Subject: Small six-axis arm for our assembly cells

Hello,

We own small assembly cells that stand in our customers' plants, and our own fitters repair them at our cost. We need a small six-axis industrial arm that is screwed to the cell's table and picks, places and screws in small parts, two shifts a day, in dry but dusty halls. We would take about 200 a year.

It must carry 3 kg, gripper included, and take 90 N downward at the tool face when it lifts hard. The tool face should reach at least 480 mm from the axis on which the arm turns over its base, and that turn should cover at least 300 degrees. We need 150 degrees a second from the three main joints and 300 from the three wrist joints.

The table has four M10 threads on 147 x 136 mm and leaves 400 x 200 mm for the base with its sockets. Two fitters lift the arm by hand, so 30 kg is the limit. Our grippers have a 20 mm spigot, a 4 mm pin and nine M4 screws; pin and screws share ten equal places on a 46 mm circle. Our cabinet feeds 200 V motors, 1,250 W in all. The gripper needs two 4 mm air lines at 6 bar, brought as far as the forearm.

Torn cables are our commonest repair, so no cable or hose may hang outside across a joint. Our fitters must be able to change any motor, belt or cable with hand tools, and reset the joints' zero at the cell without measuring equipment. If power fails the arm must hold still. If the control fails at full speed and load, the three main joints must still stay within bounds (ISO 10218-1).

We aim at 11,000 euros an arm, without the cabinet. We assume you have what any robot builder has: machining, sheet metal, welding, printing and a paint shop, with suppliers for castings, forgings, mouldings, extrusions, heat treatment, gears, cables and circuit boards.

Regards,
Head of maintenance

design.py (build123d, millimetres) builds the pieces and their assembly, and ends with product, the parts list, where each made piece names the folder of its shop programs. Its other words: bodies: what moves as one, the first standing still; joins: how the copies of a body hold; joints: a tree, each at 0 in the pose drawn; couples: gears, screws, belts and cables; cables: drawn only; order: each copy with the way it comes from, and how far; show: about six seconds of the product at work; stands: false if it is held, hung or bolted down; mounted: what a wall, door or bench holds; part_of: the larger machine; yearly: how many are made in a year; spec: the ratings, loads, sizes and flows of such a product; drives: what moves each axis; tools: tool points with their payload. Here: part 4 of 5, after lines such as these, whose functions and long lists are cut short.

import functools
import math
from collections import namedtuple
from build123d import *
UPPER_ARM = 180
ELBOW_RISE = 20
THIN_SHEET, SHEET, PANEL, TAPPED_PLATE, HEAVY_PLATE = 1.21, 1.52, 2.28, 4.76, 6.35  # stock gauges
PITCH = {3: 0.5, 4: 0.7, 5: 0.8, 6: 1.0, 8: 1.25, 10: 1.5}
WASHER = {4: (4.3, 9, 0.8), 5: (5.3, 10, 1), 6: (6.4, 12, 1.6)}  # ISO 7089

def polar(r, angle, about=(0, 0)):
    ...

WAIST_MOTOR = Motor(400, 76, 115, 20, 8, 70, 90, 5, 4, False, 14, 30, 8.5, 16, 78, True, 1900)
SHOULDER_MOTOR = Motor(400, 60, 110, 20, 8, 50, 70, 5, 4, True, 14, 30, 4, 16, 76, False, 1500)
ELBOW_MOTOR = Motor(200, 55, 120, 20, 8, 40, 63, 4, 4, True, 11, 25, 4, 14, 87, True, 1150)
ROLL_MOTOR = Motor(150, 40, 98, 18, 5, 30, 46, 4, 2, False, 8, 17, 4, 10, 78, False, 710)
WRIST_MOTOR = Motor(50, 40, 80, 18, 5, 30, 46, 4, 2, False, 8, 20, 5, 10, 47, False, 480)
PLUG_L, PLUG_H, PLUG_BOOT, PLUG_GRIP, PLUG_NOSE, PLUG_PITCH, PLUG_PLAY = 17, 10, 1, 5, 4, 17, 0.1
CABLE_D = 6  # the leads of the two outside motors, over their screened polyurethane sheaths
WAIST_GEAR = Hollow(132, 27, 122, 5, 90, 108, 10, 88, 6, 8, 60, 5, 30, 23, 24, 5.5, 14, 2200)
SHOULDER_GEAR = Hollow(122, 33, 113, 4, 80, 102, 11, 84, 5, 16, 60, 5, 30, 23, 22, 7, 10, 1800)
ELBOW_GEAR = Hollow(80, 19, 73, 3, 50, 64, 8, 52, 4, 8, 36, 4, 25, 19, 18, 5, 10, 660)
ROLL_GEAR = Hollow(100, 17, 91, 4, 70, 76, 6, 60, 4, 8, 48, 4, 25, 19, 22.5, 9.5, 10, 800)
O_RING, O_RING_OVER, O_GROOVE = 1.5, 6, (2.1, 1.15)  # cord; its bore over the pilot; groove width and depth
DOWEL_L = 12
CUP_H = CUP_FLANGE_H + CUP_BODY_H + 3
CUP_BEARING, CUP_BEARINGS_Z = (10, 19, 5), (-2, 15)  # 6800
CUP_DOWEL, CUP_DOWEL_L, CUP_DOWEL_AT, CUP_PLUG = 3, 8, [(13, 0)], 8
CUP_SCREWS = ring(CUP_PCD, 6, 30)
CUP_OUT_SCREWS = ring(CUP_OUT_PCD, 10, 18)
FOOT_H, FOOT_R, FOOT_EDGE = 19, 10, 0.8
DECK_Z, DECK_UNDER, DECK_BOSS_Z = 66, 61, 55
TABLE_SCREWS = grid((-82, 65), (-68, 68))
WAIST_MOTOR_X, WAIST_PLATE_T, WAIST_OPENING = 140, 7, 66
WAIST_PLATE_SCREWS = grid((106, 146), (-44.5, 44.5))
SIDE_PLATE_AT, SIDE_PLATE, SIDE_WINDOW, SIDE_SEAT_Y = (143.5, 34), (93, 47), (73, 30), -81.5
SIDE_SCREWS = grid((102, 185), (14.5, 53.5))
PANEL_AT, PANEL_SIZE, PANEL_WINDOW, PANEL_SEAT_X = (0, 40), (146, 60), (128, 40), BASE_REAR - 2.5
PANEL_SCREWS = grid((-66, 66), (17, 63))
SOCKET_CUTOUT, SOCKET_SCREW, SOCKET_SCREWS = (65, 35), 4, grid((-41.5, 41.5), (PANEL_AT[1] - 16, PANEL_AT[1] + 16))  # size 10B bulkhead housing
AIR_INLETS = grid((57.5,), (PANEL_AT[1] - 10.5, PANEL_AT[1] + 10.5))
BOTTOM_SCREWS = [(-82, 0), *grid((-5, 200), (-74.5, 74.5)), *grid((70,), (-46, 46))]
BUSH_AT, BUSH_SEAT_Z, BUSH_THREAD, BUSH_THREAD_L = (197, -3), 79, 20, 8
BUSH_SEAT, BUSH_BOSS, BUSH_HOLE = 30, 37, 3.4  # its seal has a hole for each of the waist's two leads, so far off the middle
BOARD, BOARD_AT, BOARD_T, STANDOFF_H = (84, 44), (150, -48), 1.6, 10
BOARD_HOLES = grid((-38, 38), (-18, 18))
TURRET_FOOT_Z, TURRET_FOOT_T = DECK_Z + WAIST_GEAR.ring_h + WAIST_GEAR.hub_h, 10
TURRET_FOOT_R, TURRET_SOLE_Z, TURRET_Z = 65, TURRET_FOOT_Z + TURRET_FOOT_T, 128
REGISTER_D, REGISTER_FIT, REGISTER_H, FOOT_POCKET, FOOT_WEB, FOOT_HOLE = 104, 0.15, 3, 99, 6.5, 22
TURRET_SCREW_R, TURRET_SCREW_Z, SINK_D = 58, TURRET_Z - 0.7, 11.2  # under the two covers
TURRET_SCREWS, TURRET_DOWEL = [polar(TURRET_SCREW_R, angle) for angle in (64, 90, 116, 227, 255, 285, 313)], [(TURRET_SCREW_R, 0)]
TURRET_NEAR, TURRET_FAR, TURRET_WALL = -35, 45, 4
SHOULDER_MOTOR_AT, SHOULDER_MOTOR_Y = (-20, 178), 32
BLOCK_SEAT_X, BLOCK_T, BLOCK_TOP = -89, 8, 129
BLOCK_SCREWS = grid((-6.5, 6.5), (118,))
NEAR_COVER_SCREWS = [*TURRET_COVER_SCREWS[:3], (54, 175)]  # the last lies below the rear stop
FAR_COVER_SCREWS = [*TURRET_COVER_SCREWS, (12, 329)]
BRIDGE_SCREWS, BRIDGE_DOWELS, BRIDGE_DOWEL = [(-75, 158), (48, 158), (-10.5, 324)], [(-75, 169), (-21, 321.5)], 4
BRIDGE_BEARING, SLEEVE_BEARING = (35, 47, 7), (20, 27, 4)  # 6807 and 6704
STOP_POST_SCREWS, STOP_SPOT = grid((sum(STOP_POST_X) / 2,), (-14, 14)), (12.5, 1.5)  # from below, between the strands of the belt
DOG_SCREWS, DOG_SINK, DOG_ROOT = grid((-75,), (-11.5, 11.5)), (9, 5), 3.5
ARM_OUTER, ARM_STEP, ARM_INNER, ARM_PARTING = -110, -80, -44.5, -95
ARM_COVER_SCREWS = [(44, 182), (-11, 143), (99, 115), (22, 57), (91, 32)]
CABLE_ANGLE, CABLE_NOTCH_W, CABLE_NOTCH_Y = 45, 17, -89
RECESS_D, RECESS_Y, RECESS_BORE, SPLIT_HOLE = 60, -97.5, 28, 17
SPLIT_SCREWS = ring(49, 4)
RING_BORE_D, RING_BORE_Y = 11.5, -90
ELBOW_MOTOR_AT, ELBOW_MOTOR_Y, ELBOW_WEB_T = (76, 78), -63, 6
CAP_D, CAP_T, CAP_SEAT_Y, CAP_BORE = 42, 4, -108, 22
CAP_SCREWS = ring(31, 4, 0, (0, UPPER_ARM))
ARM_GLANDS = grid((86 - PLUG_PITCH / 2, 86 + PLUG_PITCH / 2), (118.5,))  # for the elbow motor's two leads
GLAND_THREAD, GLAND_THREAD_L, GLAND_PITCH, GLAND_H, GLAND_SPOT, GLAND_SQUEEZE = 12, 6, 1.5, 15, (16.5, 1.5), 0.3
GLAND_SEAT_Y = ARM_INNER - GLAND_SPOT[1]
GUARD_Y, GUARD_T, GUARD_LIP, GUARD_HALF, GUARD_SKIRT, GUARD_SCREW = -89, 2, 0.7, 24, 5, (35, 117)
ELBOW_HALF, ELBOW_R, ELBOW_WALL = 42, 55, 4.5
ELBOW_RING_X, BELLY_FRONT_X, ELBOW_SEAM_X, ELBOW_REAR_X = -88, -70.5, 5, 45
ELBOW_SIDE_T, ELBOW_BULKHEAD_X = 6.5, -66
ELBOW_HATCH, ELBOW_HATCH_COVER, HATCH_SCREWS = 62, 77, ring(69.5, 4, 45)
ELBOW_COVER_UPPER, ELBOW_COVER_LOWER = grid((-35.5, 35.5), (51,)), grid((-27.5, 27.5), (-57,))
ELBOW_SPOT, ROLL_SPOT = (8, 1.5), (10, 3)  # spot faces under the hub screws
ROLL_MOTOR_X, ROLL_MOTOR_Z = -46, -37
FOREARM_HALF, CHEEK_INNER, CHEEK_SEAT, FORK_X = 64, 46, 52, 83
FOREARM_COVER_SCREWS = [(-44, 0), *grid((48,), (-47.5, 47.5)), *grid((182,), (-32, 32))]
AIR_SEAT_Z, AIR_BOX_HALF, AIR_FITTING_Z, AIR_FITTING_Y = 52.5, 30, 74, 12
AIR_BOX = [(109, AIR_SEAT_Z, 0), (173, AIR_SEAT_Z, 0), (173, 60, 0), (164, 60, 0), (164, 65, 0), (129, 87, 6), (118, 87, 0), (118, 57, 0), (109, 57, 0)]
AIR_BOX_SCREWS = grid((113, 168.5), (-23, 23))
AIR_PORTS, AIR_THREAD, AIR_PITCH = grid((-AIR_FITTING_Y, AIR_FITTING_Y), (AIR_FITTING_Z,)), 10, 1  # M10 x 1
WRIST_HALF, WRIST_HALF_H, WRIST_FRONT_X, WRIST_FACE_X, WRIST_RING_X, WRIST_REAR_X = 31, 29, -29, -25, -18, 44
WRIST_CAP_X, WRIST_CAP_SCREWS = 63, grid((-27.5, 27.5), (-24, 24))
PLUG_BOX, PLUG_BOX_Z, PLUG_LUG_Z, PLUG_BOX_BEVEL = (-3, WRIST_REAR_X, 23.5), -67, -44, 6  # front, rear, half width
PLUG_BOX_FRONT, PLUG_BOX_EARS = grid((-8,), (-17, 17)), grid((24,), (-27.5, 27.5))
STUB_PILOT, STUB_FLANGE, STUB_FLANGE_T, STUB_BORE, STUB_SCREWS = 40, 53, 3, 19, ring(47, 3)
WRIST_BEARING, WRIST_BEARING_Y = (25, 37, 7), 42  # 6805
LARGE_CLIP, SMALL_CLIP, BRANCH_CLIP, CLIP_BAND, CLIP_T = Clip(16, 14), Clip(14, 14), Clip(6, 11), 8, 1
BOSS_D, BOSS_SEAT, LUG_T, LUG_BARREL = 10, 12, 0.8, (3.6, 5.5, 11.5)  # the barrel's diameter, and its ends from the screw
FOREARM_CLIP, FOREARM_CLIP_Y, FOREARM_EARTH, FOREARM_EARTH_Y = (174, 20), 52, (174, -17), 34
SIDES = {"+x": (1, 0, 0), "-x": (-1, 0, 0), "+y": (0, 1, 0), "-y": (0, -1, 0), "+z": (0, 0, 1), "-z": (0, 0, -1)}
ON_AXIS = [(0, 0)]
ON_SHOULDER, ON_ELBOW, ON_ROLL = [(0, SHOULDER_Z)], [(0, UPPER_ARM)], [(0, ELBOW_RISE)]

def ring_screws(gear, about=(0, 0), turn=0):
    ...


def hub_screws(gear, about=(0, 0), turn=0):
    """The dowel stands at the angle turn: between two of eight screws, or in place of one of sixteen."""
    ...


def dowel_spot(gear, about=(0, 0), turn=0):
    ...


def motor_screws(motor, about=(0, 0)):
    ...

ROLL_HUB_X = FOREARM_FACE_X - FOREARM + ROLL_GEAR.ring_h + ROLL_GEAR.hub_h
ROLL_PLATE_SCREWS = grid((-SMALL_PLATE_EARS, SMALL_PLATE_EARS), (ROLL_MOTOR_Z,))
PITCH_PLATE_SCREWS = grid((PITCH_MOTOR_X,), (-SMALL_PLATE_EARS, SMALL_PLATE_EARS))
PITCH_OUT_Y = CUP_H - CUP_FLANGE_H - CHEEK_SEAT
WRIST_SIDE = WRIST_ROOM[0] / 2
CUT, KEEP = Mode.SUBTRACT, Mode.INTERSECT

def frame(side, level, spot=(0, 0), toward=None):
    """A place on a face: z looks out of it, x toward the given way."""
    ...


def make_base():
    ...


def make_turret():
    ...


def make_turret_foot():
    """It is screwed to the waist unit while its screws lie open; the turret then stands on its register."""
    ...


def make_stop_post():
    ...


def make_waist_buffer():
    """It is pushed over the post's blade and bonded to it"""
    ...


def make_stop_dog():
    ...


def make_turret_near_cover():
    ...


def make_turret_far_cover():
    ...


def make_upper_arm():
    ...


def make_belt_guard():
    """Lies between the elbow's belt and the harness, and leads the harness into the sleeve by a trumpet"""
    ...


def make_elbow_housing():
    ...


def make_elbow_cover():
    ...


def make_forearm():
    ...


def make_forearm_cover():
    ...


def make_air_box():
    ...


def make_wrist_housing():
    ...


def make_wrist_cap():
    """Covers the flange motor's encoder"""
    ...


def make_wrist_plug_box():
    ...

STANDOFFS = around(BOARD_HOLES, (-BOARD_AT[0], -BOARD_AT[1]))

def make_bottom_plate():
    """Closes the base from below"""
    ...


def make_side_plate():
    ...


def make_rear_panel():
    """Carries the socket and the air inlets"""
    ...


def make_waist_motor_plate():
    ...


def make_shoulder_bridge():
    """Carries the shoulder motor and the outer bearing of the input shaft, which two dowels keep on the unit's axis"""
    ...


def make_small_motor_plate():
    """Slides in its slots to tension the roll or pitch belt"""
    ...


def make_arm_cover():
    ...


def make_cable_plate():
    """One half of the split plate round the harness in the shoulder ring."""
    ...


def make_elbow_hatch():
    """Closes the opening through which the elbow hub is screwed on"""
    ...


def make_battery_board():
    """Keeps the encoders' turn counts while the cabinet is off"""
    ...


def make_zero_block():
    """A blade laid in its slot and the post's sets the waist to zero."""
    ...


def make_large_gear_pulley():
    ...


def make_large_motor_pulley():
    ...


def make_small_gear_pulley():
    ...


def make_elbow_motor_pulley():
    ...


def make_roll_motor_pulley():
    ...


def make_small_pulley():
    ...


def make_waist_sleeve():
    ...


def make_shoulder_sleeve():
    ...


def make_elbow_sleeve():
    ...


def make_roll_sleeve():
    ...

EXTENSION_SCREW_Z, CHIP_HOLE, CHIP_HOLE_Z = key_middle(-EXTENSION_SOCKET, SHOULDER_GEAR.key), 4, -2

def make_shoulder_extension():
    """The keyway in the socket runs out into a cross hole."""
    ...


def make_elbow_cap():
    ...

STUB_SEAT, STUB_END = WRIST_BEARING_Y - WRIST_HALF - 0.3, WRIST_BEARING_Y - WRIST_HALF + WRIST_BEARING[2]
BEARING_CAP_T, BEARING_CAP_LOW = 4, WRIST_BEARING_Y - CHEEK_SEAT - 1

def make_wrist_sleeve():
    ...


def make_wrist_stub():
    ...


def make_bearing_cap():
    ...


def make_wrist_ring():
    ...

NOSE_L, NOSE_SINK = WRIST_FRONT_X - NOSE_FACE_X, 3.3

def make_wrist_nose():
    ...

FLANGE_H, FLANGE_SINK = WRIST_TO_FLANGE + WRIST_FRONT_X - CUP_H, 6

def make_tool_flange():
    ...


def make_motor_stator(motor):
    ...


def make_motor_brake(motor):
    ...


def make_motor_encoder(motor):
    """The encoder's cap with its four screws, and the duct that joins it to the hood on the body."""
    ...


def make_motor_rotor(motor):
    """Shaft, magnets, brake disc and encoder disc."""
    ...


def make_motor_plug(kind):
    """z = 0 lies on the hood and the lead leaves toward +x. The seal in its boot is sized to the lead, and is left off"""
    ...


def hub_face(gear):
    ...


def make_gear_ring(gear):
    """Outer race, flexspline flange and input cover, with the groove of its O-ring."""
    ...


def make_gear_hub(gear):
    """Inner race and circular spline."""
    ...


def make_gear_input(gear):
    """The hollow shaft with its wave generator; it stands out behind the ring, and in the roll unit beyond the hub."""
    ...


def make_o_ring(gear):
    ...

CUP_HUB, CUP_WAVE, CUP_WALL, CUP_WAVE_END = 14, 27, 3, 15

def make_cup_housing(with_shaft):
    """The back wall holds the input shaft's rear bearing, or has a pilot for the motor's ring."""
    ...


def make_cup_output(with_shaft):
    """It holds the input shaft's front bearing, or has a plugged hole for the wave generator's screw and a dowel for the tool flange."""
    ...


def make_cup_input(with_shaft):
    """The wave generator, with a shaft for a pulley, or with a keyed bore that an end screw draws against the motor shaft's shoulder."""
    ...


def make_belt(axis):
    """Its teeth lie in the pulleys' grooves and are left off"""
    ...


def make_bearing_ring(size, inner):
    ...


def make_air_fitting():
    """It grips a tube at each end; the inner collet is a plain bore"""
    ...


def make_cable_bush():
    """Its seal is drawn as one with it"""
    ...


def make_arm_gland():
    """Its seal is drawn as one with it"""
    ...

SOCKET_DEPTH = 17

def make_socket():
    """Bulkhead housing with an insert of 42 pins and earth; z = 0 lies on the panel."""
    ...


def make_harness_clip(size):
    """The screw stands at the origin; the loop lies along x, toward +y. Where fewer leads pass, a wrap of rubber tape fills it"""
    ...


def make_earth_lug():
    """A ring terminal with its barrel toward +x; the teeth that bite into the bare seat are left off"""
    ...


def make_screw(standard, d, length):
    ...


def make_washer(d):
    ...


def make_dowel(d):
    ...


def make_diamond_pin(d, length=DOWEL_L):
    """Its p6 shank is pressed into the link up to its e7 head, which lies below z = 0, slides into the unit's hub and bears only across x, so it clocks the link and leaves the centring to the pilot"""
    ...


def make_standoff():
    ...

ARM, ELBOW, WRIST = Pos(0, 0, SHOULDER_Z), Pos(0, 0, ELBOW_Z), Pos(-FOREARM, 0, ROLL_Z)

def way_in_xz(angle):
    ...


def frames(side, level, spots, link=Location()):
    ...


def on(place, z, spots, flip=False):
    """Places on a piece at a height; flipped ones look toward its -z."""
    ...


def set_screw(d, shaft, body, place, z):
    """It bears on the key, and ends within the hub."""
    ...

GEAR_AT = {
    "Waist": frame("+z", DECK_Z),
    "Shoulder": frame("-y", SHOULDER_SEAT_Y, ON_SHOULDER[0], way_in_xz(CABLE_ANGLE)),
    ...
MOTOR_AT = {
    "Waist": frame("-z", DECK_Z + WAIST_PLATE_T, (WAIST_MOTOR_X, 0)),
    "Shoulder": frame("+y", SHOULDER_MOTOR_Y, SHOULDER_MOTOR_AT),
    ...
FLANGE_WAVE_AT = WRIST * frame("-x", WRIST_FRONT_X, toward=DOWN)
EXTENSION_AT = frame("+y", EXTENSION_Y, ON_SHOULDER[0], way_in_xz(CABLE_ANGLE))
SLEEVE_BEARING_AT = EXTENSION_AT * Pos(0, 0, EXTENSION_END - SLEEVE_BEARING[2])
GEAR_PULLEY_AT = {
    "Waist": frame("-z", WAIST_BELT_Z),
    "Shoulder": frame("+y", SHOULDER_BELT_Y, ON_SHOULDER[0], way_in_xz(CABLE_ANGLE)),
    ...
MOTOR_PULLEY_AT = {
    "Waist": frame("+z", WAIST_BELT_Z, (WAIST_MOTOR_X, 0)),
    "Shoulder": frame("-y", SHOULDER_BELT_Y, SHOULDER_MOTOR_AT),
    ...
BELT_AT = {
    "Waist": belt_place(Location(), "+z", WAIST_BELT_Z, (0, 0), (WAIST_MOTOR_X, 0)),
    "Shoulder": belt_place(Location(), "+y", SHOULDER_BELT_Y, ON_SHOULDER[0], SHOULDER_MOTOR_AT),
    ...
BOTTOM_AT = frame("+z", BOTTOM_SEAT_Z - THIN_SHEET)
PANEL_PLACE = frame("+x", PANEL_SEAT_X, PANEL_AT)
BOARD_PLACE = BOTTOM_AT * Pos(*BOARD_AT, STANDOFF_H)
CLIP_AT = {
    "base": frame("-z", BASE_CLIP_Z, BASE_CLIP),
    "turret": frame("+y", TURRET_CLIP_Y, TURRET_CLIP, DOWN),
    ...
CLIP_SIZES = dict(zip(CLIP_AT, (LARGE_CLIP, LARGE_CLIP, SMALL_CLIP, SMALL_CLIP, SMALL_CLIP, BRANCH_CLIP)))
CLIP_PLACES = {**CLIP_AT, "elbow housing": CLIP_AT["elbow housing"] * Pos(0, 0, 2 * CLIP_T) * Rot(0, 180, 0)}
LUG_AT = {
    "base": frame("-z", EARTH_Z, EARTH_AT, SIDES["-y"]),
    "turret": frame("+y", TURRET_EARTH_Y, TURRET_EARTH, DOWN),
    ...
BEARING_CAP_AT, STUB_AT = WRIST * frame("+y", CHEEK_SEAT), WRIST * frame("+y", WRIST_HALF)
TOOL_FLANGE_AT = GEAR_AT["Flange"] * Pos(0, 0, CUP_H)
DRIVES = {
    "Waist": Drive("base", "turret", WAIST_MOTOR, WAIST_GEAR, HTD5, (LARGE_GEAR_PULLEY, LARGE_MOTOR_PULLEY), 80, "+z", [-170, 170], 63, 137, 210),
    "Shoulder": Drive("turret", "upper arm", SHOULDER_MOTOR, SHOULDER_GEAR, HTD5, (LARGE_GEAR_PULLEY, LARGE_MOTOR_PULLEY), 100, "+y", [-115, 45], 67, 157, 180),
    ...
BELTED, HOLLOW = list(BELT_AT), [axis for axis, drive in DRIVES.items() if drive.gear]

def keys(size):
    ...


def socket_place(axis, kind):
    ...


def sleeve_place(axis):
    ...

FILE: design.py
def dowel_place(axis):
    gear = DRIVES[axis].gear
    return on(GEAR_AT[axis], hub_face(gear), dowel_spot(gear))[0]


def ring_places(axis):
    gear = DRIVES[axis].gear
    return on(GEAR_AT[axis], gear.ring_h, ring_screws(gear))


def hub_places(axis, wall):
    gear = DRIVES[axis].gear
    return on(GEAR_AT[axis], hub_face(gear) + wall, hub_screws(gear))


def motor_places(axis, plate=None):
    """Screws through the motor's flange from behind, or through a plate into the flange."""
    motor = DRIVES[axis].motor
    return on(MOTOR_AT[axis], -motor.flange if plate is None else plate, motor_screws(motor), plate is None)


# name: standard, thread, length, body, places of the faces that the heads or washers bear on, washer
# All set screws, and the screws of reducers, motors, turret, stop, bridge and wrist, go in with medium-strength threadlocker; earth screws go in dry
Screws = namedtuple("Screws", "standard d length body places washer", defaults=[False])
CAP, BUTTON, SUNK, SET = "ISO4762", "ISO7380", "ISO10642", "ISO4026"
SCREWS = {
    "Table screw": Screws(CAP, 10, FOOT_H - 0.5, "base", frames("+z", FOOT_H - 0.5, TABLE_SCREWS)),  # M10 x 35, without the end that is in the table
    "Waist ring screw": Screws(CAP, 5, 35, "base", ring_places("Waist")),
    "Waist motor screw": Screws(CAP, 5, 14, "base", motor_places("Waist")),
    "Waist plate screw": Screws(CAP, 6, 20, "base", frames("+z", DECK_Z + WAIST_PLATE_T, WAIST_PLATE_SCREWS), True),
    "Post screw": Screws(CAP, 6, 16, "base", frames("-z", DECK_BOSS_Z + STOP_SPOT[1], STOP_POST_SCREWS), True),
    "Bottom screw": Screws(BUTTON, 3, 8, "base", on(BOTTOM_AT, 0, BOTTOM_SCREWS, True)),
    "Board screw": Screws(CAP, 3, 6, "base", on(BOARD_PLACE, BOARD_T, BOARD_HOLES)),
    "Side plate screw": Screws(CAP, 3, 8, "base", frames("-y", SIDE_SEAT_Y - PANEL, SIDE_SCREWS)),
    "Panel screw": Screws(BUTTON, 4, 10, "base", frames("+x", PANEL_SEAT_X + TAPPED_PLATE, PANEL_SCREWS)),
    "Socket screw": Screws(CAP, SOCKET_SCREW, 8, "base", frames("+x", PANEL_SEAT_X + TAPPED_PLATE + 3, SOCKET_SCREWS)),
    "Earth screw": Screws(CAP, 4, 8, "base", on(LUG_AT["base"], LUG_T, ON_AXIS), True),
    "Waist hub screw": Screws(CAP, 6, 16, "turret", hub_places("Waist", FOOT_WEB)),
    "Dog screw": Screws(CAP, 5, 16, "turret", frames("-z", TURRET_FOOT_Z + DOG_SINK[1], DOG_SCREWS)),
    "Turret screw": Screws(SUNK, 5, 25, "turret", frames("+z", TURRET_SCREW_Z, TURRET_SCREWS)),
    "Zero block screw": Screws(CAP, 3, 10, "turret", frames("-x", BLOCK_SEAT_X - BLOCK_T + 4, BLOCK_SCREWS)),
    "Shoulder ring screw": Screws(CAP, 4, 40, "turret", ring_places("Shoulder")),
    "Shoulder motor screw": Screws(CAP, 5, 14, "turret", motor_places("Shoulder", HEAVY_PLATE), True),
    "Bridge screw": Screws(CAP, 5, 16, "turret", frames("+y", SHOULDER_MOTOR_Y + HEAVY_PLATE, BRIDGE_SCREWS)),
    "Near cover screw": Screws(CAP, 3, 8, "turret", frames("-y", TURRET_NEAR - 3, NEAR_COVER_SCREWS)),
    "Far cover screw": Screws(CAP, 3, 8, "turret", frames("+y", TURRET_FAR + 3, FAR_COVER_SCREWS)),
    "Shoulder hub screw": Screws(CAP, 5, 20, "upper arm", hub_places("Shoulder", ARM_STEP - RING_BORE_Y)),
    "Elbow ring screw": Screws(CAP, 3, 25, "upper arm", ring_places("Elbow")),
    "Elbow motor screw": Screws(CAP, 4, 14, "upper arm", motor_places("Elbow", ELBOW_WEB_T), True),
    "Guard screw": Screws(BUTTON, 3, 8, "upper arm", frames("-y", GUARD_Y - GUARD_T, [GUARD_SCREW], ARM)),
    "Cable plate screw": Screws(CAP, 3, 6, "upper arm", frames("-y", RECESS_Y - SHEET, SPLIT_SCREWS, ARM)),
    "Arm cover screw": Screws(CAP, 3, 8, "upper arm", frames("-y", ARM_OUTER, ARM_COVER_SCREWS, ARM)),
    "Elbow cap screw": Screws(CAP, 3, 5, "upper arm", frames("-y", CAP_SEAT_Y - 1.5, CAP_SCREWS, ARM)),
    "Elbow hub screw": Screws(CAP, 4, 16, "elbow housing", hub_places("Elbow", ELBOW_SIDE_T - ELBOW_SPOT[1])),
    "Roll hub screw": Screws(CAP, 4, 20, "elbow housing", hub_places("Roll", ELBOW_BULKHEAD_X - ROLL_SPOT[1] - ROLL_HUB_X)),
    "Roll motor screw": Screws(CAP, 4, 10, "elbow housing", motor_places("Roll")),
    "Roll plate screw": Screws(CAP, 4, 12, "elbow housing", frames("+x", ROLL_MOTOR_X, ROLL_PLATE_SCREWS, ELBOW), True),
    "Hatch screw": Screws(BUTTON, 3, 8, "elbow housing", frames("+y", ELBOW_HALF + PANEL, HATCH_SCREWS, ELBOW)),
    "Elbow cover screw": Screws(CAP, 3, 8, "elbow housing", frames("+x", ELBOW_SEAM_X + 3, ELBOW_COVER_UPPER, ELBOW) + frames("+x", ELBOW_REAR_X + 3, ELBOW_COVER_LOWER, ELBOW)),
    "Roll ring screw": Screws(CAP, 4, 25, "forearm", ring_places("Roll")),
    "Pitch gear screw": Screws(CAP, 3, 12, "forearm", on(GEAR_AT["Pitch"], 0, CUP_SCREWS, True)),
    "Bearing cap screw": Screws(CAP, 3, 10, "forearm", on(BEARING_CAP_AT, BEARING_CAP_T, CUP_SCREWS)),
    "Pitch motor screw": Screws(CAP, 4, 10, "forearm", motor_places("Pitch")),
    "Pitch plate screw": Screws(CAP, 4, 10, "forearm", frames("-y", -CHEEK_SEAT - TAPPED_PLATE, PITCH_PLATE_SCREWS, WRIST), True),
    "Air box front screw": Screws(BUTTON, 3, 8, "forearm", frames("+z", AIR_BOX[-1][1], AIR_BOX_SCREWS[:2], WRIST)),
    "Air box rear screw": Screws(BUTTON, 3, 12, "forearm", frames("+z", AIR_BOX[2][1], AIR_BOX_SCREWS[2:], WRIST)),
    "Belt cover screw": Screws(CAP, 3, 8, "forearm", frames("-y", -FOREARM_HALF - 2, FOREARM_COVER_SCREWS, WRIST)),
    "Cable cover screw": Screws(CAP, 3, 8, "forearm", frames("+y", FOREARM_HALF + 2, FOREARM_COVER_SCREWS, WRIST)),
    "Pitch output screw": Screws(CAP, 3, 10, "wrist", on(GEAR_AT["Pitch"], CUP_H - PITCH_OUT_Y - WRIST_SIDE, CUP_OUT_SCREWS)),
    "Stub screw": Screws(CAP, 3, 8, "wrist", on(STUB_AT, STUB_FLANGE_T, STUB_SCREWS)),
    "Flange motor screw": Screws(CAP, 4, 12, "wrist", motor_places("Flange")),
    "Nose screw": Screws(CAP, 3, 40, "wrist", on(GEAR_AT["Flange"], NOSE_L - NOSE_SINK, CUP_SCREWS)),
    "Wrist cap screw": Screws(CAP, 3, 8, "wrist", frames("+x", WRIST_REAR_X + 3, WRIST_CAP_SCREWS, WRIST)),
    "Plug box front screw": Screws(BUTTON, 3, 20, "wrist", frames("-z", PLUG_LUG_Z, PLUG_BOX_FRONT, WRIST)),
    "Plug box ear screw": Screws(CAP, 3, 8, "wrist", frames("-z", -WRIST_HALF_H - 3, PLUG_BOX_EARS, WRIST)),
    "Tool flange screw": Screws(CAP, 3, 12, "tool flange", on(TOOL_FLANGE_AT, FLANGE_H - FLANGE_SINK, CUP_OUT_SCREWS)),
    "Wave generator screw": Screws(BUTTON, 3, 8, "flange rotor", on(FLANGE_WAVE_AT, CUP_WAVE_END, ON_AXIS)),
    "Grease plug": Screws(SET, CUP_PLUG, 6, "tool flange", on(GEAR_AT["Flange"], CUP_H - 4, ON_AXIS)),
    "Extension set screw": set_screw(3, SHOULDER_GEAR.shaft, "shoulder input", EXTENSION_AT, EXTENSION_SCREW_Z),
}
for axis in BELTED:
    for end, body, place, pulley in zip(("gear", "motor"), ("input", "rotor"), (GEAR_PULLEY_AT[axis], MOTOR_PULLEY_AT[axis]), DRIVES[axis].pulleys):
        SCREWS[f"{axis} {end} set screw"] = set_screw(pulley.screw, pulley.bore, f"{axis.lower()} {body}", place, pulley.screw_z)
LINKS = {"base": "Base", "turret": "Turret", "upper arm": "Arm", "elbow housing": "Elbow", "forearm": "Forearm", "wrist": "Wrist"}
for body, place in CLIP_AT.items():
    SCREWS[f"{LINKS[body]} clip screw"] = Screws(CAP, 3, {"turret": 6, "upper arm": 10, "wrist": 6}.get(body, 8), body, on(place, 2 * CLIP_T, ON_AXIS))
for body in list(LUG_AT)[1:]:
    SCREWS[f"{LINKS[body]} earth screw"] = Screws(CAP, 4, 8, body, on(LUG_AT[body], LUG_T, ON_AXIS))


def screws(name):
    s = SCREWS[name]
    return [place * Pos(0, 0, WASHER[s.d][2] if s.washer else 0) * make_screw(s.standard, s.d, s.length) for place in s.places]


def washers(name):
    washer = make_washer(SCREWS[name].d)
    return [place * washer for place in SCREWS[name].places]


# ---------------------------------------------------------------- harness
# Inside the arm each motor has a power lead of loose ETFE cores and an encoder lead of loose pairs, which slide on each other as they twist. Those of the five arm motors,
# an earth core and two air tubes run as one bundle through the four hollow shafts, whose sleeves they fill to less than half, and leave it after the clip of their link.
# What runs in the open, to the waist and elbow motors, is sheathed from a gland, which grips and seals it, to the plug.
Station = namedtuple("Station", "body spot way")
LARGE_POWER_D = 3.6  # 400 W: 4 x 0.5 mm2 of 1.25 and a brake pair of 0.8
POWER_D = 3  # 4 x 0.25 mm2 of 1.0 and a brake pair of 0.8
ENCODER_D = 3  # three twisted pairs of 0.08 mm2: two of 1.1, and the data pair of 1.4 over its screen and jacket
EARTH_D, AIR_D = 1.8, 4  # 1 mm2; polyurethane tube
BUNDLE_R, THIN_BUNDLE_R, ROLL_LOOP_R, BRANCH_R, SHEATH = 17.5, 15.5, 33, 12.5, (14, 14.6)
# lead: diameter, and the radius and angle of its lane in the bundle
LANES = {
    "near air": (AIR_D, 1.7, 153), "far air": (AIR_D, 3.5, 45), "arm earth": (EARTH_D, 5.2, 271),
    "Flange power": (POWER_D, 1.7, 332), "Flange encoder": (ENCODER_D, 4.4, 99),
    "Pitch power": (POWER_D, 2.9, 257), "Pitch encoder": (ENCODER_D, 4.4, 210),
    "Roll power": (POWER_D, 4.6, 343), "Roll encoder": (ENCODER_D, 4.5, 301),
    "Elbow power": (POWER_D, 5.4, 135), "Elbow encoder": (ENCODER_D, 5.3, 170),
    "Shoulder power": (LARGE_POWER_D, 6.1, 245), "Shoulder encoder": (ENCODER_D, 6.2, 13),
}
BRANCH_LANES = {"Flange power": (1.5, 0), "Flange encoder": (1.5, 180), "arm earth": (2, 90)}
SOCKET_X = PANEL_SEAT_X + TAPPED_PLATE - SOCKET_DEPTH
BOARD_PLUG = (34, 8, BOARD_T + 7)


def rounded(corners, radius):
    """Stations along a line of corners (body, x, y, z), each bent at the radius."""
    spots = [Vector(c[1:]) for c in corners]
    stations = [Station(corners[0][0], spots[0], (spots[1] - spots[0]).normalized())]
    for (body, *_), before, here, after in zip(corners[1:], spots, spots[1:], spots[2:]):
        a, b = (here - before).normalized(), (after - here).normalized()
        half = math.radians(a.get_angle(b)) / 2
        reach, middle = radius * math.tan(half), here + (b - a).normalized() * (radius / math.cos(half) - radius)
        stations += [Station(body, here - a * reach, a), Station(body, middle, (a + b).normalized()), Station(body, here + b * reach, b)]
    return stations + [Station(corners[-1][0], spots[-1], (spots[-1] - spots[-2]).normalized())]


def corners_in(body, link, *spots):
    return [(body, *(link * Pos(*spot)).position) for spot in spots]


def in_ring(r, y):
    """A point on the harness's way out of the shoulder ring."""
    u, v = polar(r, CABLE_ANGLE)
    return u, y, v


def clip(body, along=0):
    """The middle of a link's clip, or a point on its axis."""
    size = CLIP_SIZES[body]
    return body, *(CLIP_PLACES[body] * Pos(along, size.arm, size.bore / 2 + CLIP_T)).position


def plug(axis, kind, before):
    """The last two corners of a lead: a point before its plug's boot, and the contacts."""
    return corners_in(DRIVES[axis].on, socket_place(axis, kind), (PLUG_L / 2 + PLUG_BOOT + before, 0, PLUG_H / 2), (0, 0, PLUG_H / 2))


def lug(body, before=6):
    """The last two corners of an earth core: a point before its lug, and the inside of the barrel."""
    d, start, end = LUG_BARREL
    return corners_in(body, LUG_AT[body], (end + before, 0, d / 2 + 0.1), (start + 1, 0, d / 2 + 0.1))


# The bundle lies loose from clip to clip, and is clamped with each joint in the middle of its range. The loops in base and elbow housing, and the two
# under the forearm's far cover, give every joint a length of its own that it twists by 360 degrees a metre at most, in bends of 7.5 times its thickest pair or more.
# The roll's length starts at a clip on its axis, runs straight through the sleeve, and goes on in one free loop whose bends are 9 times a whole lead or more.
ROLL_LOOP_X, ROLL_LOOP_Y, ROLL_LOOP_Z, BRANCH_Y = (42, 151), 60, 38, 70
ELBOW_LOOP_X, ELBOW_LOOP_Y = 45, 26
SHOULDER_LOOP = [(0, 76, 0), in_ring(-1.9, -118), in_ring(54, -96.5)]
STRETCHES = {
    "base": rounded([*corners_in("base", Location(), (SOCKET_X, 0, PANEL_AT[1]), (192, 0, PANEL_AT[1])), clip("base", 35), clip("base")], BUNDLE_R),
    "turret": rounded([
        clip("base"), clip("base", -55), *corners_in("base", Location(), (10, 55, 12), (-58, 42, 12), (-62, -38, 12), (0, -50, 12), (0, 0, 12)),
        ("turret", 0, 0, 124), clip("turret", 35), clip("turret")], BUNDLE_R),
    "upper arm": rounded([
        clip("turret"), clip("turret", -27), *corners_in("turret", Location(), (42, 20, 244), (42, SHOULDER_LOOP[0][1], 247)), *corners_in("turret", ARM, SHOULDER_LOOP[0]),
        *corners_in("upper arm", ARM, *SHOULDER_LOOP[1:]), clip("upper arm", -14), clip("upper arm")], BUNDLE_R),
    "elbow housing": rounded([
        clip("upper arm"), clip("upper arm", 32), *corners_in("upper arm", ARM, (0, -97.5, UPPER_ARM)),
        *corners_in("elbow housing", ELBOW, (0, ELBOW_LOOP_Y, 0), (ELBOW_LOOP_X, ELBOW_LOOP_Y, 0), (ELBOW_LOOP_X, 0, ELBOW_RISE)), clip("elbow housing")], THIN_BUNDLE_R),
    "forearm": rounded([
        clip("elbow housing"), *corners_in("forearm", WRIST, (ROLL_LOOP_X[1], 0, 0), (ROLL_LOOP_X[1], ROLL_LOOP_Y, ROLL_LOOP_Z)),
        *corners_in("forearm", WRIST, *((ROLL_LOOP_X[0], ROLL_LOOP_Y, z) for z in (ROLL_LOOP_Z, -ROLL_LOOP_Z))), clip("forearm", FOREARM_CLIP[1] + ROLL_LOOP_Z), clip("forearm")], ROLL_LOOP_R),
}
WRIST_BRANCH = rounded([
    *corners_in("forearm", WRIST, *((x, BRANCH_Y, z) for x, z in ((115, 26), (-26, 26), (-26, -26), (0, -26), (0, 0)))),
    *corners_in("wrist", WRIST, (0, 24, 0), (4, 24, -17)), clip("wrist", 11), clip("wrist")], BRANCH_R)


def in_lane(stations, r, angle):
    """Stations beside a bundle's middle, that keep their side through its bends."""
    way, moved = stations[0].way, []
    aside = Plane((0, 0, 0), x_dir=SIDES["+y"], z_dir=-way).from_local_coords(polar(r, angle))
    for station in stations:
        if (normal := way.cross(station.way)).length > 1e-6:
            aside = aside.rotate(Axis((0, 0, 0), normal), way.get_angle(station.way))
        way = station.way
        moved.append(station._replace(spot=station.spot + aside))
    return moved


def bundled(name, link):
    """A lead in its lane, from the socket to the clip of a link."""
    stations = STRETCHES["base"][:1]
    for body in list(STRETCHES)[: list(STRETCHES).index(link) + 1]:
        stations = stations + STRETCHES[body][1:]
    return in_lane(stations, *LANES[name][1:])


def beyond(station, run):
    return station.body, *(station.spot + station.way * run)


def onward(d, stations, run, *corners):
    """From the last station it runs straight on, and turns off to its own corners in bends of three diameters."""
    return stations[:-1] + rounded([beyond(stations[-1], 0), beyond(stations[-1], run), *corners], 3 * d)


def motor_lead(axis, kind, run, corners, before):
    name = f"{axis} {kind}"
    d = LANES[name][0]
    return d, onward(d, bundled(name, DRIVES[axis].on), run, *corners, *plug(axis, kind, before))


def wrist_lead(name, run, *corners):
    """It leaves the forearm's clip for the wrist branch, and that at the wrist's clip, in the plug box."""
    d, branch = LANES[name][0], in_lane(WRIST_BRANCH, *BRANCH_LANES[name])
    stations = onward(d, bundled(name, "forearm"), 16, beyond(branch[0], -14), beyond(branch[0], 0))
    return d, onward(d, stations + branch[1:], run, *corners)


def waist_lead(kind, side):
    x, y, pin = BUSH_AT[0], BUSH_AT[1] + side * BUSH_HOLE, (side * BUSH_HOLE - 19, 30)
    return CABLE_D, rounded([*corners_in("base", Location(), (SOCKET_X, *pin), (186, *pin), (x, y, 64), (x, y, 98)), *plug("Waist", kind, 8)], 3 * CABLE_D)


def sheathed(kind):
    """The way of an elbow lead from inside the arm, through its gland, to its plug."""
    x, z = ARM_GLANDS[kind == "power"]
    return rounded([*corners_in("upper arm", ARM, (x, GLAND_SEAT_Y - GLAND_THREAD_L - 2, z), (x, GLAND_SEAT_Y + GLAND_H + 7, z)), *plug("Elbow", kind, 7)], 3 * CABLE_D)


def elbow_lead(kind, run, *corners):
    name, outside = f"Elbow {kind}", sheathed(kind)
    d = LANES[name][0]
    return d, onward(d, bundled(name, "upper arm"), run, *corners_in("upper arm", ARM, *corners), beyond(outside[0], -6), beyond(outside[0], 0)) + outside[1:]


def air_tube(name, inlet, run, *rise):
    """From its inlet on the rear panel it joins the bundle at the base's clip; in the forearm it rises to its fitting."""
    stations = bundled(name, "forearm")[len(STRETCHES["base"]) - 1:]
    way_in = rounded([*corners_in("base", Location(), (PANEL_SEAT_X + TAPPED_PLATE, *inlet), (200, *inlet)), beyond(stations[0], -22), beyond(stations[0], 0)], 3 * AIR_D)
    x, y, _ = rise[-1]
    return AIR_D, onward(AIR_D, way_in + stations[1:], run, *corners_in("forearm", WRIST, *rise, (x, y, AIR_FITTING_Z), (AIR_BOX[6][0], y, AIR_FITTING_Z)))


def earth_tail(body, run, *corners):
    """It is crimped to the earth core at a link's clip, and runs on or back to that link's lug."""
    return EARTH_D, onward(EARTH_D, bundled("arm earth", body)[-1:], run, *corners, *lug(body))


def battery_lead(side):
    pin = (BOARD_PLUG[0] + 1.25 * side, BOARD_PLUG[1])
    y, z = -26, 49 - 2 * side
    return rounded([*corners_in("base", BOARD_PLACE, (*pin, BOARD_PLUG[2]), (*pin, 22 - side)), *corners_in("base", Location(), (194 + side, y, z), (SOCKET_X, y, z))], 8)


def make_harness_sheath():
    """Braided sleeving over the bundle where it is seen, in the shoulder ring."""
    stations = rounded(corners_in("upper arm", Location(), *SHOULDER_LOOP), BUNDLE_R)
    _, bend, middle, straight, _ = [station.spot for station in stations]
    start = bend - stations[0].way * 6
    with BuildPart() as sheath:
        with BuildLine() as way:
            Line(start, bend)
            ThreePointArc(bend, middle, straight)
            Line(straight, straight + stations[-1].way * 24)
        with BuildSketch(Plane(start, z_dir=stations[0].way)):
            Circle(SHEATH[1] / 2)
            Circle(SHEATH[0] / 2, mode=CUT)
        sweep(path=way.line)
    return sheath.part


def make_lead_sheath():
    """It ends in the plug's boot."""
    stations = sheathed("encoder")
    spots = [station.spot for station in stations]
    with BuildPart() as sheath:
        with BuildLine() as way:
            for k in (0, 3):
                Line(*spots[k:k + 2])
                ThreePointArc(*spots[k + 1:k + 4])
            Line(spots[-2], spots[-1] - stations[-1].way * (PLUG_L / 2 + PLUG_BOOT - PLUG_GRIP))
        with BuildSketch(Plane(spots[0], z_dir=stations[0].way)):
            Circle(CABLE_D / 2)
            Circle(POWER_D / 2 + PLUG_PLAY, mode=CUT)
        sweep(path=way.line)
    return sheath.part

LEADS = {
    "waist power": waist_lead("power", 1),
    "waist encoder": waist_lead("encoder", -1),
    "shoulder power": motor_lead("Shoulder", "power", 19, [], 16),
    "shoulder encoder": motor_lead("Shoulder", "encoder", 19, [], 16),
    "elbow power": elbow_lead("power", 26, (87, -97, 122), (87, -76, 122)),
    "elbow encoder": elbow_lead("encoder", 26, (80, -97, 122)),
    "roll power": motor_lead("Roll", "power", 16, corners_in("elbow housing", ELBOW, (11, -22, 20)), 12),
    "roll encoder": motor_lead("Roll", "encoder", 20, corners_in("elbow housing", ELBOW, (9, -28, 16)), 18),
    "pitch power": motor_lead("Pitch", "power", 16, corners_in("forearm", WRIST, (177, 3, 21), (153, -9, -22)), 5),
    "pitch encoder": motor_lead("Pitch", "encoder", 14, corners_in("forearm", WRIST, (170, -18, 24), (166, -18, -26)), 16),
    "flange power": wrist_lead("Flange power", 12, *corners_in("wrist", WRIST, (-1, -17, -52), (8.5, 18.5, -45)), *plug("Flange", "power", 9)),
    "flange encoder": wrist_lead("Flange encoder", 13, *corners_in("wrist", WRIST, (21, -13, -46), (21.5, 18.5, -44)), *plug("Flange", "encoder", 9)),
    "battery plus": (1.5, battery_lead(-1)),
    "battery minus": (1.5, battery_lead(1)),
    "base earth": (2.5, rounded([*corners_in("base", Location(), (SOCKET_X, 26, 28), (200, 26, 28), (200, 36, 9)), *lug("base", 10)], 8)),
    "arm earth": wrist_lead("arm earth", 9, *lug("wrist", 7)),
    "turret earth": earth_tail("turret", 9),
    "upper arm earth": earth_tail("upper arm", -22),
    "elbow housing earth": earth_tail("elbow housing", 12),
    "forearm earth": earth_tail("forearm", -10),
    "near air": air_tube("near air", AIR_INLETS[0], 26, (137, 28, 33), (137, -AIR_FITTING_Y, 54)),
    "far air": air_tube("far air", AIR_INLETS[1], 12, (135, AIR_FITTING_Y, 45)),
}


if __name__ == "__main__":
    large_gear_pulley, large_motor_pulley = make_large_gear_pulley(), make_large_motor_pulley()
    small_gear_pulley, small_pulley = make_small_gear_pulley(), make_small_pulley()
    forearm_cover, cable_plate, small_motor_plate = make_forearm_cover(), make_cable_plate(), make_small_motor_plate()
    large_clip, small_clip, earth_lug = make_harness_clip(LARGE_CLIP), make_harness_clip(SMALL_CLIP), make_earth_lug()
    motor_plug, feedback_plug, arm_gland, lead_sheath = make_motor_plug("power"), make_motor_plug("encoder"), make_arm_gland(), make_lead_sheath()
    standoff, air_fitting, bridge_dowel = make_standoff(), make_air_fitting(), make_dowel(BRIDGE_DOWEL)
    input_inner, input_outer = make_bearing_ring(CUP_BEARING, True), make_bearing_ring(CUP_BEARING, False)
    assembly = Compound(children=[
        Location() * make_base(),  # Base-1
        BOTTOM_AT * make_bottom_plate(),  # Bottom plate-1
        frame("-y", SIDE_SEAT_Y, SIDE_PLATE_AT) * make_side_plate(),  # Side plate-1
        PANEL_PLACE * make_rear_panel(),  # Rear panel-1
        PANEL_PLACE * Pos(0, 0, TAPPED_PLATE) * make_socket(),  # Socket-1
        *[place * standoff for place in on(BOTTOM_AT, 0, STANDOFFS)],  # Standoff
        BOARD_PLACE * make_battery_board(),  # Battery board-1
        frame("+z", BUSH_SEAT_Z, BUSH_AT) * make_cable_bush(),  # Cable bush-1
        *[CLIP_PLACES[body] * large_clip for body, size in CLIP_SIZES.items() if size == LARGE_CLIP],  # Harness clip
        *[CLIP_PLACES[body] * small_clip for body, size in CLIP_SIZES.items() if size == SMALL_CLIP],  # Small harness clip
        CLIP_PLACES["wrist"] * make_harness_clip(BRANCH_CLIP),  # Wrist clip-1
        *[place * earth_lug for place in LUG_AT.values()],  # Earth lug
        *[socket_place(axis, "power") * motor_plug for axis in DRIVES],  # Motor plug
        *[socket_place(axis, "encoder") * feedback_plug for axis in DRIVES],  # Feedback plug
        frame("+z", DECK_Z) * make_waist_motor_plate(),  # Waist motor plate-1
        Location() * make_turret_foot(),  # Turret foot-1
        Location() * make_stop_post(),  # Stop post-1
        Location() * make_waist_buffer(),  # Waist buffer-1
        Location() * make_stop_dog(),  # Stop dog-1
        frame("+z", TURRET_SOLE_Z - DOWEL_L / 2, TURRET_DOWEL[0]) * make_dowel(WAIST_GEAR.dowel),  # Turret dowel-1
        Location() * make_turret(),  # Turret-1
        Location() * make_turret_near_cover(),  # Turret near cover-1
        Location() * make_turret_far_cover(),  # Turret far cover-1
        frame("-x", BLOCK_SEAT_X, toward=SIDES["-y"]) * make_zero_block(),  # Zero block-1
        frame("-y", SHOULDER_MOTOR_Y + HEAVY_PLATE) * make_shoulder_bridge(),  # Shoulder bridge-1
        *[place * bridge_dowel for place in frames("+y", SHOULDER_MOTOR_Y - DOWEL_L / 2, BRIDGE_DOWELS)],  # Bridge dowel
        EXTENSION_AT * make_shoulder_extension(),  # Shoulder extension-1
        frame("+y", SHOULDER_MOTOR_Y, ON_SHOULDER[0]) * make_bearing_ring(BRIDGE_BEARING, True),  # Bridge bearing inner-1
        frame("+y", SHOULDER_MOTOR_Y, ON_SHOULDER[0]) * make_bearing_ring(BRIDGE_BEARING, False),  # Bridge bearing outer-1
        SLEEVE_BEARING_AT * make_bearing_ring(SLEEVE_BEARING, True),  # Sleeve bearing inner-1
        SLEEVE_BEARING_AT * make_bearing_ring(SLEEVE_BEARING, False),  # Sleeve bearing outer-1
        ARM * make_upper_arm(),  # Upper arm-1
        ARM * make_belt_guard(),  # Belt guard-1
        ARM * frame("-y", ARM_OUTER + PANEL) * make_arm_cover(),  # Arm cover-1
        *[ARM * frame("-y", RECESS_Y, toward=way_in_xz(CABLE_ANGLE + turn)) * cable_plate for turn in (0, 180)],  # Cable plate
        ARM * frame("-y", CAP_SEAT_Y, ON_ELBOW[0]) * make_elbow_cap(),  # Elbow cap-1
        *[place * arm_gland for place in frames("+y", GLAND_SEAT_Y, ARM_GLANDS, ARM)],  # Arm gland
        *[place * lead_sheath for place in (Location(), Pos(PLUG_PITCH, 0, 0))],  # Lead sheath
        ARM * make_harness_sheath(),  # Harness sheath-1
        ELBOW * make_elbow_housing(),  # Elbow housing-1
        ELBOW * make_elbow_cover(),  # Elbow cover-1
        ELBOW * frame("+y", ELBOW_HALF) * make_elbow_hatch(),  # Elbow hatch-1
        WRIST * make_forearm(),  # Forearm-1
        WRIST * frame("-y", -FOREARM_HALF) * forearm_cover,  # Forearm cover-1
        WRIST * frame("+y", FOREARM_HALF) * forearm_cover,  # Forearm cover-2
        WRIST * make_air_box(),  # Air box-1
        *[place * air_fitting for place in frames("-x", AIR_BOX[6][0], AIR_PORTS, WRIST) + frames("+x", PANEL_SEAT_X + TAPPED_PLATE, AIR_INLETS)],  # Air fitting
        BEARING_CAP_AT * make_bearing_cap(),  # Bearing cap-1
        WRIST * frame("+y", WRIST_BEARING_Y) * make_bearing_ring(WRIST_BEARING, True),  # Wrist bearing inner-1
        WRIST * frame("+y", WRIST_BEARING_Y) * make_bearing_ring(WRIST_BEARING, False),  # Wrist bearing outer-1
        WRIST * make_wrist_housing(),  # Wrist housing-1
        STUB_AT * make_wrist_stub(),  # Wrist stub-1
        STUB_AT * Pos(0, 0, STUB_END) * make_wrist_sleeve(),  # Wrist sleeve-1
        WRIST * make_wrist_cap(),  # Wrist cap-1
        WRIST * make_wrist_plug_box(),  # Wrist plug box-1
        WRIST * frame("-x", WRIST_FACE_X) * make_wrist_ring(),  # Wrist ring-1
        GEAR_AT["Flange"] * make_wrist_nose(),  # Wrist nose-1
        TOOL_FLANGE_AT * make_tool_flange(),  # Tool flange-1
        TOOL_FLANGE_AT * Pos(*CUP_DOWEL_AT[0]) * make_diamond_pin(CUP_DOWEL, CUP_DOWEL_L),  # Flange dowel-1
        MOTOR_AT["Roll"] * small_motor_plate,  # Small motor plate-1
        MOTOR_AT["Pitch"] * small_motor_plate,  # Small motor plate-2
        GEAR_PULLEY_AT["Waist"] * large_gear_pulley,  # Large gear pulley-1
        GEAR_PULLEY_AT["Shoulder"] * large_gear_pulley,  # Large gear pulley-2
        MOTOR_PULLEY_AT["Waist"] * large_motor_pulley,  # Large motor pulley-1
        MOTOR_PULLEY_AT["Shoulder"] * large_motor_pulley,  # Large motor pulley-2
        GEAR_PULLEY_AT["Elbow"] * small_gear_pulley,  # Small gear pulley-1
        GEAR_PULLEY_AT["Roll"] * small_gear_pulley,  # Small gear pulley-2
        MOTOR_PULLEY_AT["Elbow"] * make_elbow_motor_pulley(),  # Elbow motor pulley-1
        MOTOR_PULLEY_AT["Roll"] * make_roll_motor_pulley(),  # Roll motor pulley-1
        GEAR_PULLEY_AT["Pitch"] * small_pulley,  # Small pulley-1
        MOTOR_PULLEY_AT["Pitch"] * small_pulley,  # Small pulley-2
        *keys("3x10"),  # Key 3x10
        *keys("3x14"),  # Key 3x14
        *keys("4x14"),  # Key 4x14
        *keys("5x16"),  # Key 5x16
        MOTOR_AT["Waist"] * make_motor_stator(WAIST_MOTOR),  # Waist stator-1
        MOTOR_AT["Waist"] * make_motor_brake(WAIST_MOTOR),  # Waist brake-1
        MOTOR_AT["Waist"] * make_motor_encoder(WAIST_MOTOR),  # Waist encoder-1
        MOTOR_AT["Waist"] * make_motor_rotor(WAIST_MOTOR),  # Waist rotor-1
        GEAR_AT["Waist"] * make_gear_ring(WAIST_GEAR),  # Waist gear ring-1
        GEAR_AT["Waist"] * make_gear_hub(WAIST_GEAR),  # Waist gear hub-1
        GEAR_AT["Waist"] * make_gear_input(WAIST_GEAR),  # Waist wave generator-1
        GEAR_AT["Waist"] * Pos(0, 0, O_GROOVE[1] / 2) * make_o_ring(WAIST_GEAR),  # Waist O-ring-1
        dowel_place("Waist") * make_diamond_pin(WAIST_GEAR.dowel),  # Waist dowel-1
        sleeve_place("Waist") * make_waist_sleeve(),  # Waist sleeve-1
        BELT_AT["Waist"] * make_belt("Waist"),  # Waist belt-1
        MOTOR_AT["Shoulder"] * make_motor_stator(SHOULDER_MOTOR),  # Shoulder stator-1
        MOTOR_AT["Shoulder"] * make_motor_brake(SHOULDER_MOTOR),  # Shoulder brake-1
        MOTOR_AT["Shoulder"] * make_motor_encoder(SHOULDER_MOTOR),  # Shoulder encoder-1
        MOTOR_AT["Shoulder"] * make_motor_rotor(SHOULDER_MOTOR),  # Shoulder rotor-1
        GEAR_AT["Shoulder"] * make_gear_ring(SHOULDER_GEAR),  # Shoulder gear ring-1
        GEAR_AT["Shoulder"] * make_gear_hub(SHOULDER_GEAR),  # Shoulder gear hub-1
        GEAR_AT["Shoulder"] * make_gear_input(SHOULDER_GEAR),  # Shoulder wave generator-1
        GEAR_AT["Shoulder"] * Pos(0, 0, O_GROOVE[1] / 2) * make_o_ring(SHOULDER_GEAR),  # Shoulder O-ring-1
        dowel_place("Shoulder") * make_diamond_pin(SHOULDER_GEAR.dowel),  # Shoulder dowel-1
        sleeve_place("Shoulder") * make_shoulder_sleeve(),  # Shoulder sleeve-1
        BELT_AT["Shoulder"] * make_belt("Shoulder"),  # Shoulder belt-1
        MOTOR_AT["Elbow"] * make_motor_stator(ELBOW_MOTOR),  # Elbow stator-1
        MOTOR_AT["Elbow"] * make_motor_brake(ELBOW_MOTOR),  # Elbow brake-1
        MOTOR_AT["Elbow"] * make_motor_encoder(ELBOW_MOTOR),  # Elbow encoder-1
        MOTOR_AT["Elbow"] * make_motor_rotor(ELBOW_MOTOR),  # Elbow rotor-1
        GEAR_AT["Elbow"] * make_gear_ring(ELBOW_GEAR),  # Elbow gear ring-1
        GEAR_AT["Elbow"] * make_gear_hub(ELBOW_GEAR),  # Elbow gear hub-1
        GEAR_AT["Elbow"] * make_gear_input(ELBOW_GEAR),  # Elbow wave generator-1
        GEAR_AT["Elbow"] * Pos(0, 0, O_GROOVE[1] / 2) * make_o_ring(ELBOW_GEAR),  # Elbow O-ring-1
        dowel_place("Elbow") * make_diamond_pin(ELBOW_GEAR.dowel),  # Elbow dowel-1
        sleeve_place("Elbow") * make_elbow_sleeve(),  # Elbow sleeve-1
        BELT_AT["Elbow"] * make_belt("Elbow"),  # Elbow belt-1
        MOTOR_AT["Roll"] * make_motor_stator(ROLL_MOTOR),  # Roll stator-1
        MOTOR_AT["Roll"] * make_motor_brake(ROLL_MOTOR),  # Roll brake-1
        MOTOR_AT["Roll"] * make_motor_encoder(ROLL_MOTOR),  # Roll encoder-1
        MOTOR_AT["Roll"] * make_motor_rotor(ROLL_MOTOR),  # Roll rotor-1
        GEAR_AT["Roll"] * make_gear_ring(ROLL_GEAR),  # Roll gear ring-1
        GEAR_AT["Roll"] * make_gear_hub(ROLL_GEAR),  # Roll gear hub-1
        GEAR_AT["Roll"] * make_gear_input(ROLL_GEAR),  # Roll wave generator-1
        GEAR_AT["Roll"] * Pos(0, 0, O_GROOVE[1] / 2) * make_o_ring(ROLL_GEAR),  # Roll O-ring-1
        dowel_place("Roll") * make_diamond_pin(ROLL_GEAR.dowel),  # Roll dowel-1
        sleeve_place("Roll") * make_roll_sleeve(),  # Roll sleeve-1
        BELT_AT["Roll"] * make_belt("Roll"),  # Roll belt-1
        MOTOR_AT["Pitch"] * make_motor_stator(WRIST_MOTOR),  # Pitch stator-1
        MOTOR_AT["Pitch"] * make_motor_brake(WRIST_MOTOR),  # Pitch brake-1
        MOTOR_AT["Pitch"] * make_motor_encoder(WRIST_MOTOR),  # Pitch encoder-1
        MOTOR_AT["Pitch"] * make_motor_rotor(WRIST_MOTOR),  # Pitch rotor-1
        GEAR_AT["Pitch"] * make_cup_housing(with_shaft=True),  # Pitch gear ring-1
        GEAR_AT["Pitch"] * make_cup_output(with_shaft=True),  # Pitch gear hub-1
        GEAR_AT["Pitch"] * make_cup_input(with_shaft=True),  # Pitch wave generator-1
        *[GEAR_AT["Pitch"] * Pos(0, 0, z) * input_inner for z in CUP_BEARINGS_Z],  # Pitch input bearing inner
        *[GEAR_AT["Pitch"] * Pos(0, 0, z) * input_outer for z in CUP_BEARINGS_Z],  # Pitch input bearing outer
        BELT_AT["Pitch"] * make_belt("Pitch"),  # Pitch belt-1
        MOTOR_AT["Flange"] * make_motor_stator(WRIST_MOTOR),  # Flange stator-1
        MOTOR_AT["Flange"] * make_motor_brake(WRIST_MOTOR),  # Flange brake-1
        MOTOR_AT["Flange"] * make_motor_encoder(WRIST_MOTOR),  # Flange encoder-1
        MOTOR_AT["Flange"] * make_motor_rotor(WRIST_MOTOR),  # Flange rotor-1
        GEAR_AT["Flange"] * make_cup_housing(with_shaft=False),  # Flange gear ring-1
        GEAR_AT["Flange"] * make_cup_output(with_shaft=False),  # Flange gear hub-1
        FLANGE_WAVE_AT * make_cup_input(with_shaft=False),  # Flange wave generator-1
        *screws("Table screw"),  # Table screw
        *screws("Waist ring screw"),  # Waist ring screw
        *screws("Waist motor screw"),  # Waist motor screw
        *screws("Waist plate screw"),  # Waist plate screw
        *washers("Waist plate screw"),  # Waist plate washer
        *screws("Bottom screw"),  # Bottom screw
        *screws("Board screw"),  # Board screw
        *screws("Side plate screw"),  # Side plate screw
        *screws("Panel screw"),  # Panel screw
        *screws("Socket screw"),  # Socket screw
        *screws("Earth screw"),  # Earth screw
        *washers("Earth screw"),  # Earth washer
        *screws("Base clip screw"),  # Base clip screw
        *screws("Waist hub screw"),  # Waist hub screw
        *screws("Zero block screw"),  # Zero block screw
        *screws("Shoulder ring screw"),  # Shoulder ring screw
        *screws("Shoulder motor screw"),  # Shoulder motor screw
        *washers("Shoulder motor screw"),  # Shoulder motor washer
        *screws("Bridge screw"),  # Bridge screw
        *screws("Turret clip screw"),  # Turret clip screw
        *screws("Near cover screw"),  # Near cover screw
        *screws("Far cover screw"),  # Far cover screw
        *screws("Shoulder hub screw"),  # Shoulder hub screw
        *screws("Elbow ring screw"),  # Elbow ring screw
        *screws("Elbow motor screw"),  # Elbow motor screw
        *washers("Elbow motor screw"),  # Elbow motor washer
        *screws("Arm clip screw"),  # Arm clip screw
        *screws("Cable plate screw"),  # Cable plate screw
        *screws("Arm cover screw"),  # Arm cover screw
        *screws("Elbow cap screw"),  # Elbow cap screw
        *screws("Elbow hub screw"),  # Elbow hub screw
        *screws("Roll hub screw"),  # Roll hub screw
        *screws("Roll motor screw"),  # Roll motor screw
        *screws("Roll plate screw"),  # Roll plate screw
        *washers("Roll plate screw"),  # Roll plate washer
        *screws("Hatch screw"),  # Hatch screw
        *screws("Elbow cover screw"),  # Elbow cover screw
        *screws("Roll ring screw"),  # Roll ring screw
        *screws("Forearm clip screw"),  # Forearm clip screw
        *screws("Pitch gear screw"),  # Pitch gear screw
        *screws("Bearing cap screw"),  # Bearing cap screw
        *screws("Pitch motor screw"),  # Pitch motor screw
        *screws("Pitch plate screw"),  # Pitch plate screw
        *washers("Pitch plate screw"),  # Pitch plate washer
        *screws("Air box front screw"),  # Air box front screw
        *screws("Air box rear screw"),  # Air box rear screw
        *screws("Belt cover screw"),  # Belt cover screw
        *screws("Cable cover screw"),  # Cable cover screw
        *screws("Pitch output screw"),  # Pitch output screw
        *screws("Stub screw"),  # Stub screw
        *screws("Flange motor screw"),  # Flange motor screw
        *screws("Nose screw"),  # Nose screw
        *screws("Wrist cap screw"),  # Wrist cap screw
        *screws("Plug box front screw"),  # Plug box front screw
        *screws("Plug box ear screw"),  # Plug box ear screw
        *screws("Tool flange screw"),  # Tool flange screw
        *screws("Post screw"),  # Post screw
        *washers("Post screw"),  # Post washer
        *screws("Dog screw"),  # Dog screw
        *screws("Wrist clip screw"),  # Wrist clip screw
        *screws("Turret screw"),  # Turret screw
        *screws("Guard screw"),  # Guard screw
        *screws("Elbow clip screw"),  # Elbow clip screw
        *screws("Turret earth screw"),  # Turret earth screw
        *screws("Arm earth screw"),  # Arm earth screw
        *screws("Elbow earth screw"),  # Elbow earth screw
        *screws("Forearm earth screw"),  # Forearm earth screw
        *screws("Wrist earth screw"),  # Wrist earth screw
        *screws("Wave generator screw"),  # Wave generator screw
        *screws("Grease plug"),  # Grease plug
        *screws("Extension set screw"),  # Extension set screw
        *screws("Waist gear set screw"),  # Waist gear set screw
        *screws("Waist motor set screw"),  # Waist motor set screw
        *screws("Shoulder gear set screw"),  # Shoulder gear set screw
        *screws("Shoulder motor set screw"),  # Shoulder motor set screw
        *screws("Elbow gear set screw"),  # Elbow gear set screw
        *screws("Elbow motor set screw"),  # Elbow motor set screw
        *screws("Roll gear set screw"),  # Roll gear set screw
        *screws("Roll motor set screw"),  # Roll motor set screw
        *screws("Pitch gear set screw"),  # Pitch gear set screw
        *screws("Pitch motor set screw"),  # Pitch motor set screw
    ])


# ---------------------------------------------------------------- the product
GREY, BRIGHT, BLACK = "#bcbdc0 paint", "aluminium", "blackened steel"
CAST, WROUGHT, SHEET_ALLOY = "aluminium A356", "aluminium 6061-T6", "aluminium 5052-H32"  # the foundry treats the castings to T6 before they are machined
MADE = {
    **dict.fromkeys(["Base", "Turret", "Upper arm", "Elbow housing", "Forearm"], (CAST, GREY)),
    **dict.fromkeys(["Turret near cover", "Turret far cover", "Elbow cover", "Forearm cover"], ("ABS", GREY)),
    **dict.fromkeys(["Wrist cap", "Wrist plug box"], ("PA12", GREY)),
    **dict.fromkeys(["Side plate", "Rear panel", "Arm cover", "Cable plate", "Elbow hatch"], (SHEET_ALLOY, GREY)),
    **dict.fromkeys(["Turret foot", "Zero block", "Air box", "Wrist housing", "Wrist ring"], (WROUGHT, GREY)),
    **dict.fromkeys(["Waist motor plate", "Small motor plate", "Shoulder bridge", "Elbow cap", "Bearing cap", "Shoulder extension"], (WROUGHT, BRIGHT)),
    **dict.fromkeys(["Large gear pulley", "Large motor pulley", "Small gear pulley", "Elbow motor pulley", "Roll motor pulley", "Small pulley"], (WROUGHT, BRIGHT)),
    **dict.fromkeys([f"{axis} sleeve" for axis in [*HOLLOW, "Wrist"]], ("acetal (POM)", "white plastic")),
    **dict.fromkeys(["Stop post", "Stop dog"], ("alloy steel 42CrMo4", GREY)),
    "Waist buffer": ("TPU", "black rubber"),
    "Bottom plate": (SHEET_ALLOY, BRIGHT),
    "Belt guard": ("PA12", "white plastic"),
    "Wrist nose": (WROUGHT, "#101012 paint"),
    "Wrist stub": ("steel C45", BLACK),
    "Tool flange": ("stainless steel 303", "stainless steel"),
    "Battery board": ("FR4", "green plastic"),
}
pieces = {name: {"folder": name.lower().replace(" ", "_"), "material": material, "finish": finish} for name, (material, finish) in MADE.items()}
bodies = {"base": ["Base-1"]}
PLUG_NAMES = {"power": "Motor plug", "encoder": "Feedback plug"}


def listed(vector):
    return [round(v, 3) for v in vector]


def copies(name):
    return [f"{name}-{k + 1}" for k in range(len(SCREWS[name.replace("washer", "screw")].places))]


def buy(name, bought, material, finish, grams=None, body=None, threads=()):
    pieces[name] = {"bought": bought, "material": material, "finish": finish, **({"grams": round(grams)} if grams else {}), **({"threads": list(threads)} if threads else {})}
    if body:
        bodies.setdefault(body, []).append(f"{name}-1")


def tapped(spots, d, start, end):
    return [{"male": False, "d": d, "pitch": PITCH[d], "from": [u, v, start], "to": [u, v, end]} for u, v in spots]


def male(d, pitch, length):
    return [{"male": True, "d": d, "pitch": pitch, "from": [0, 0, 0], "to": [0, 0, -length]}]
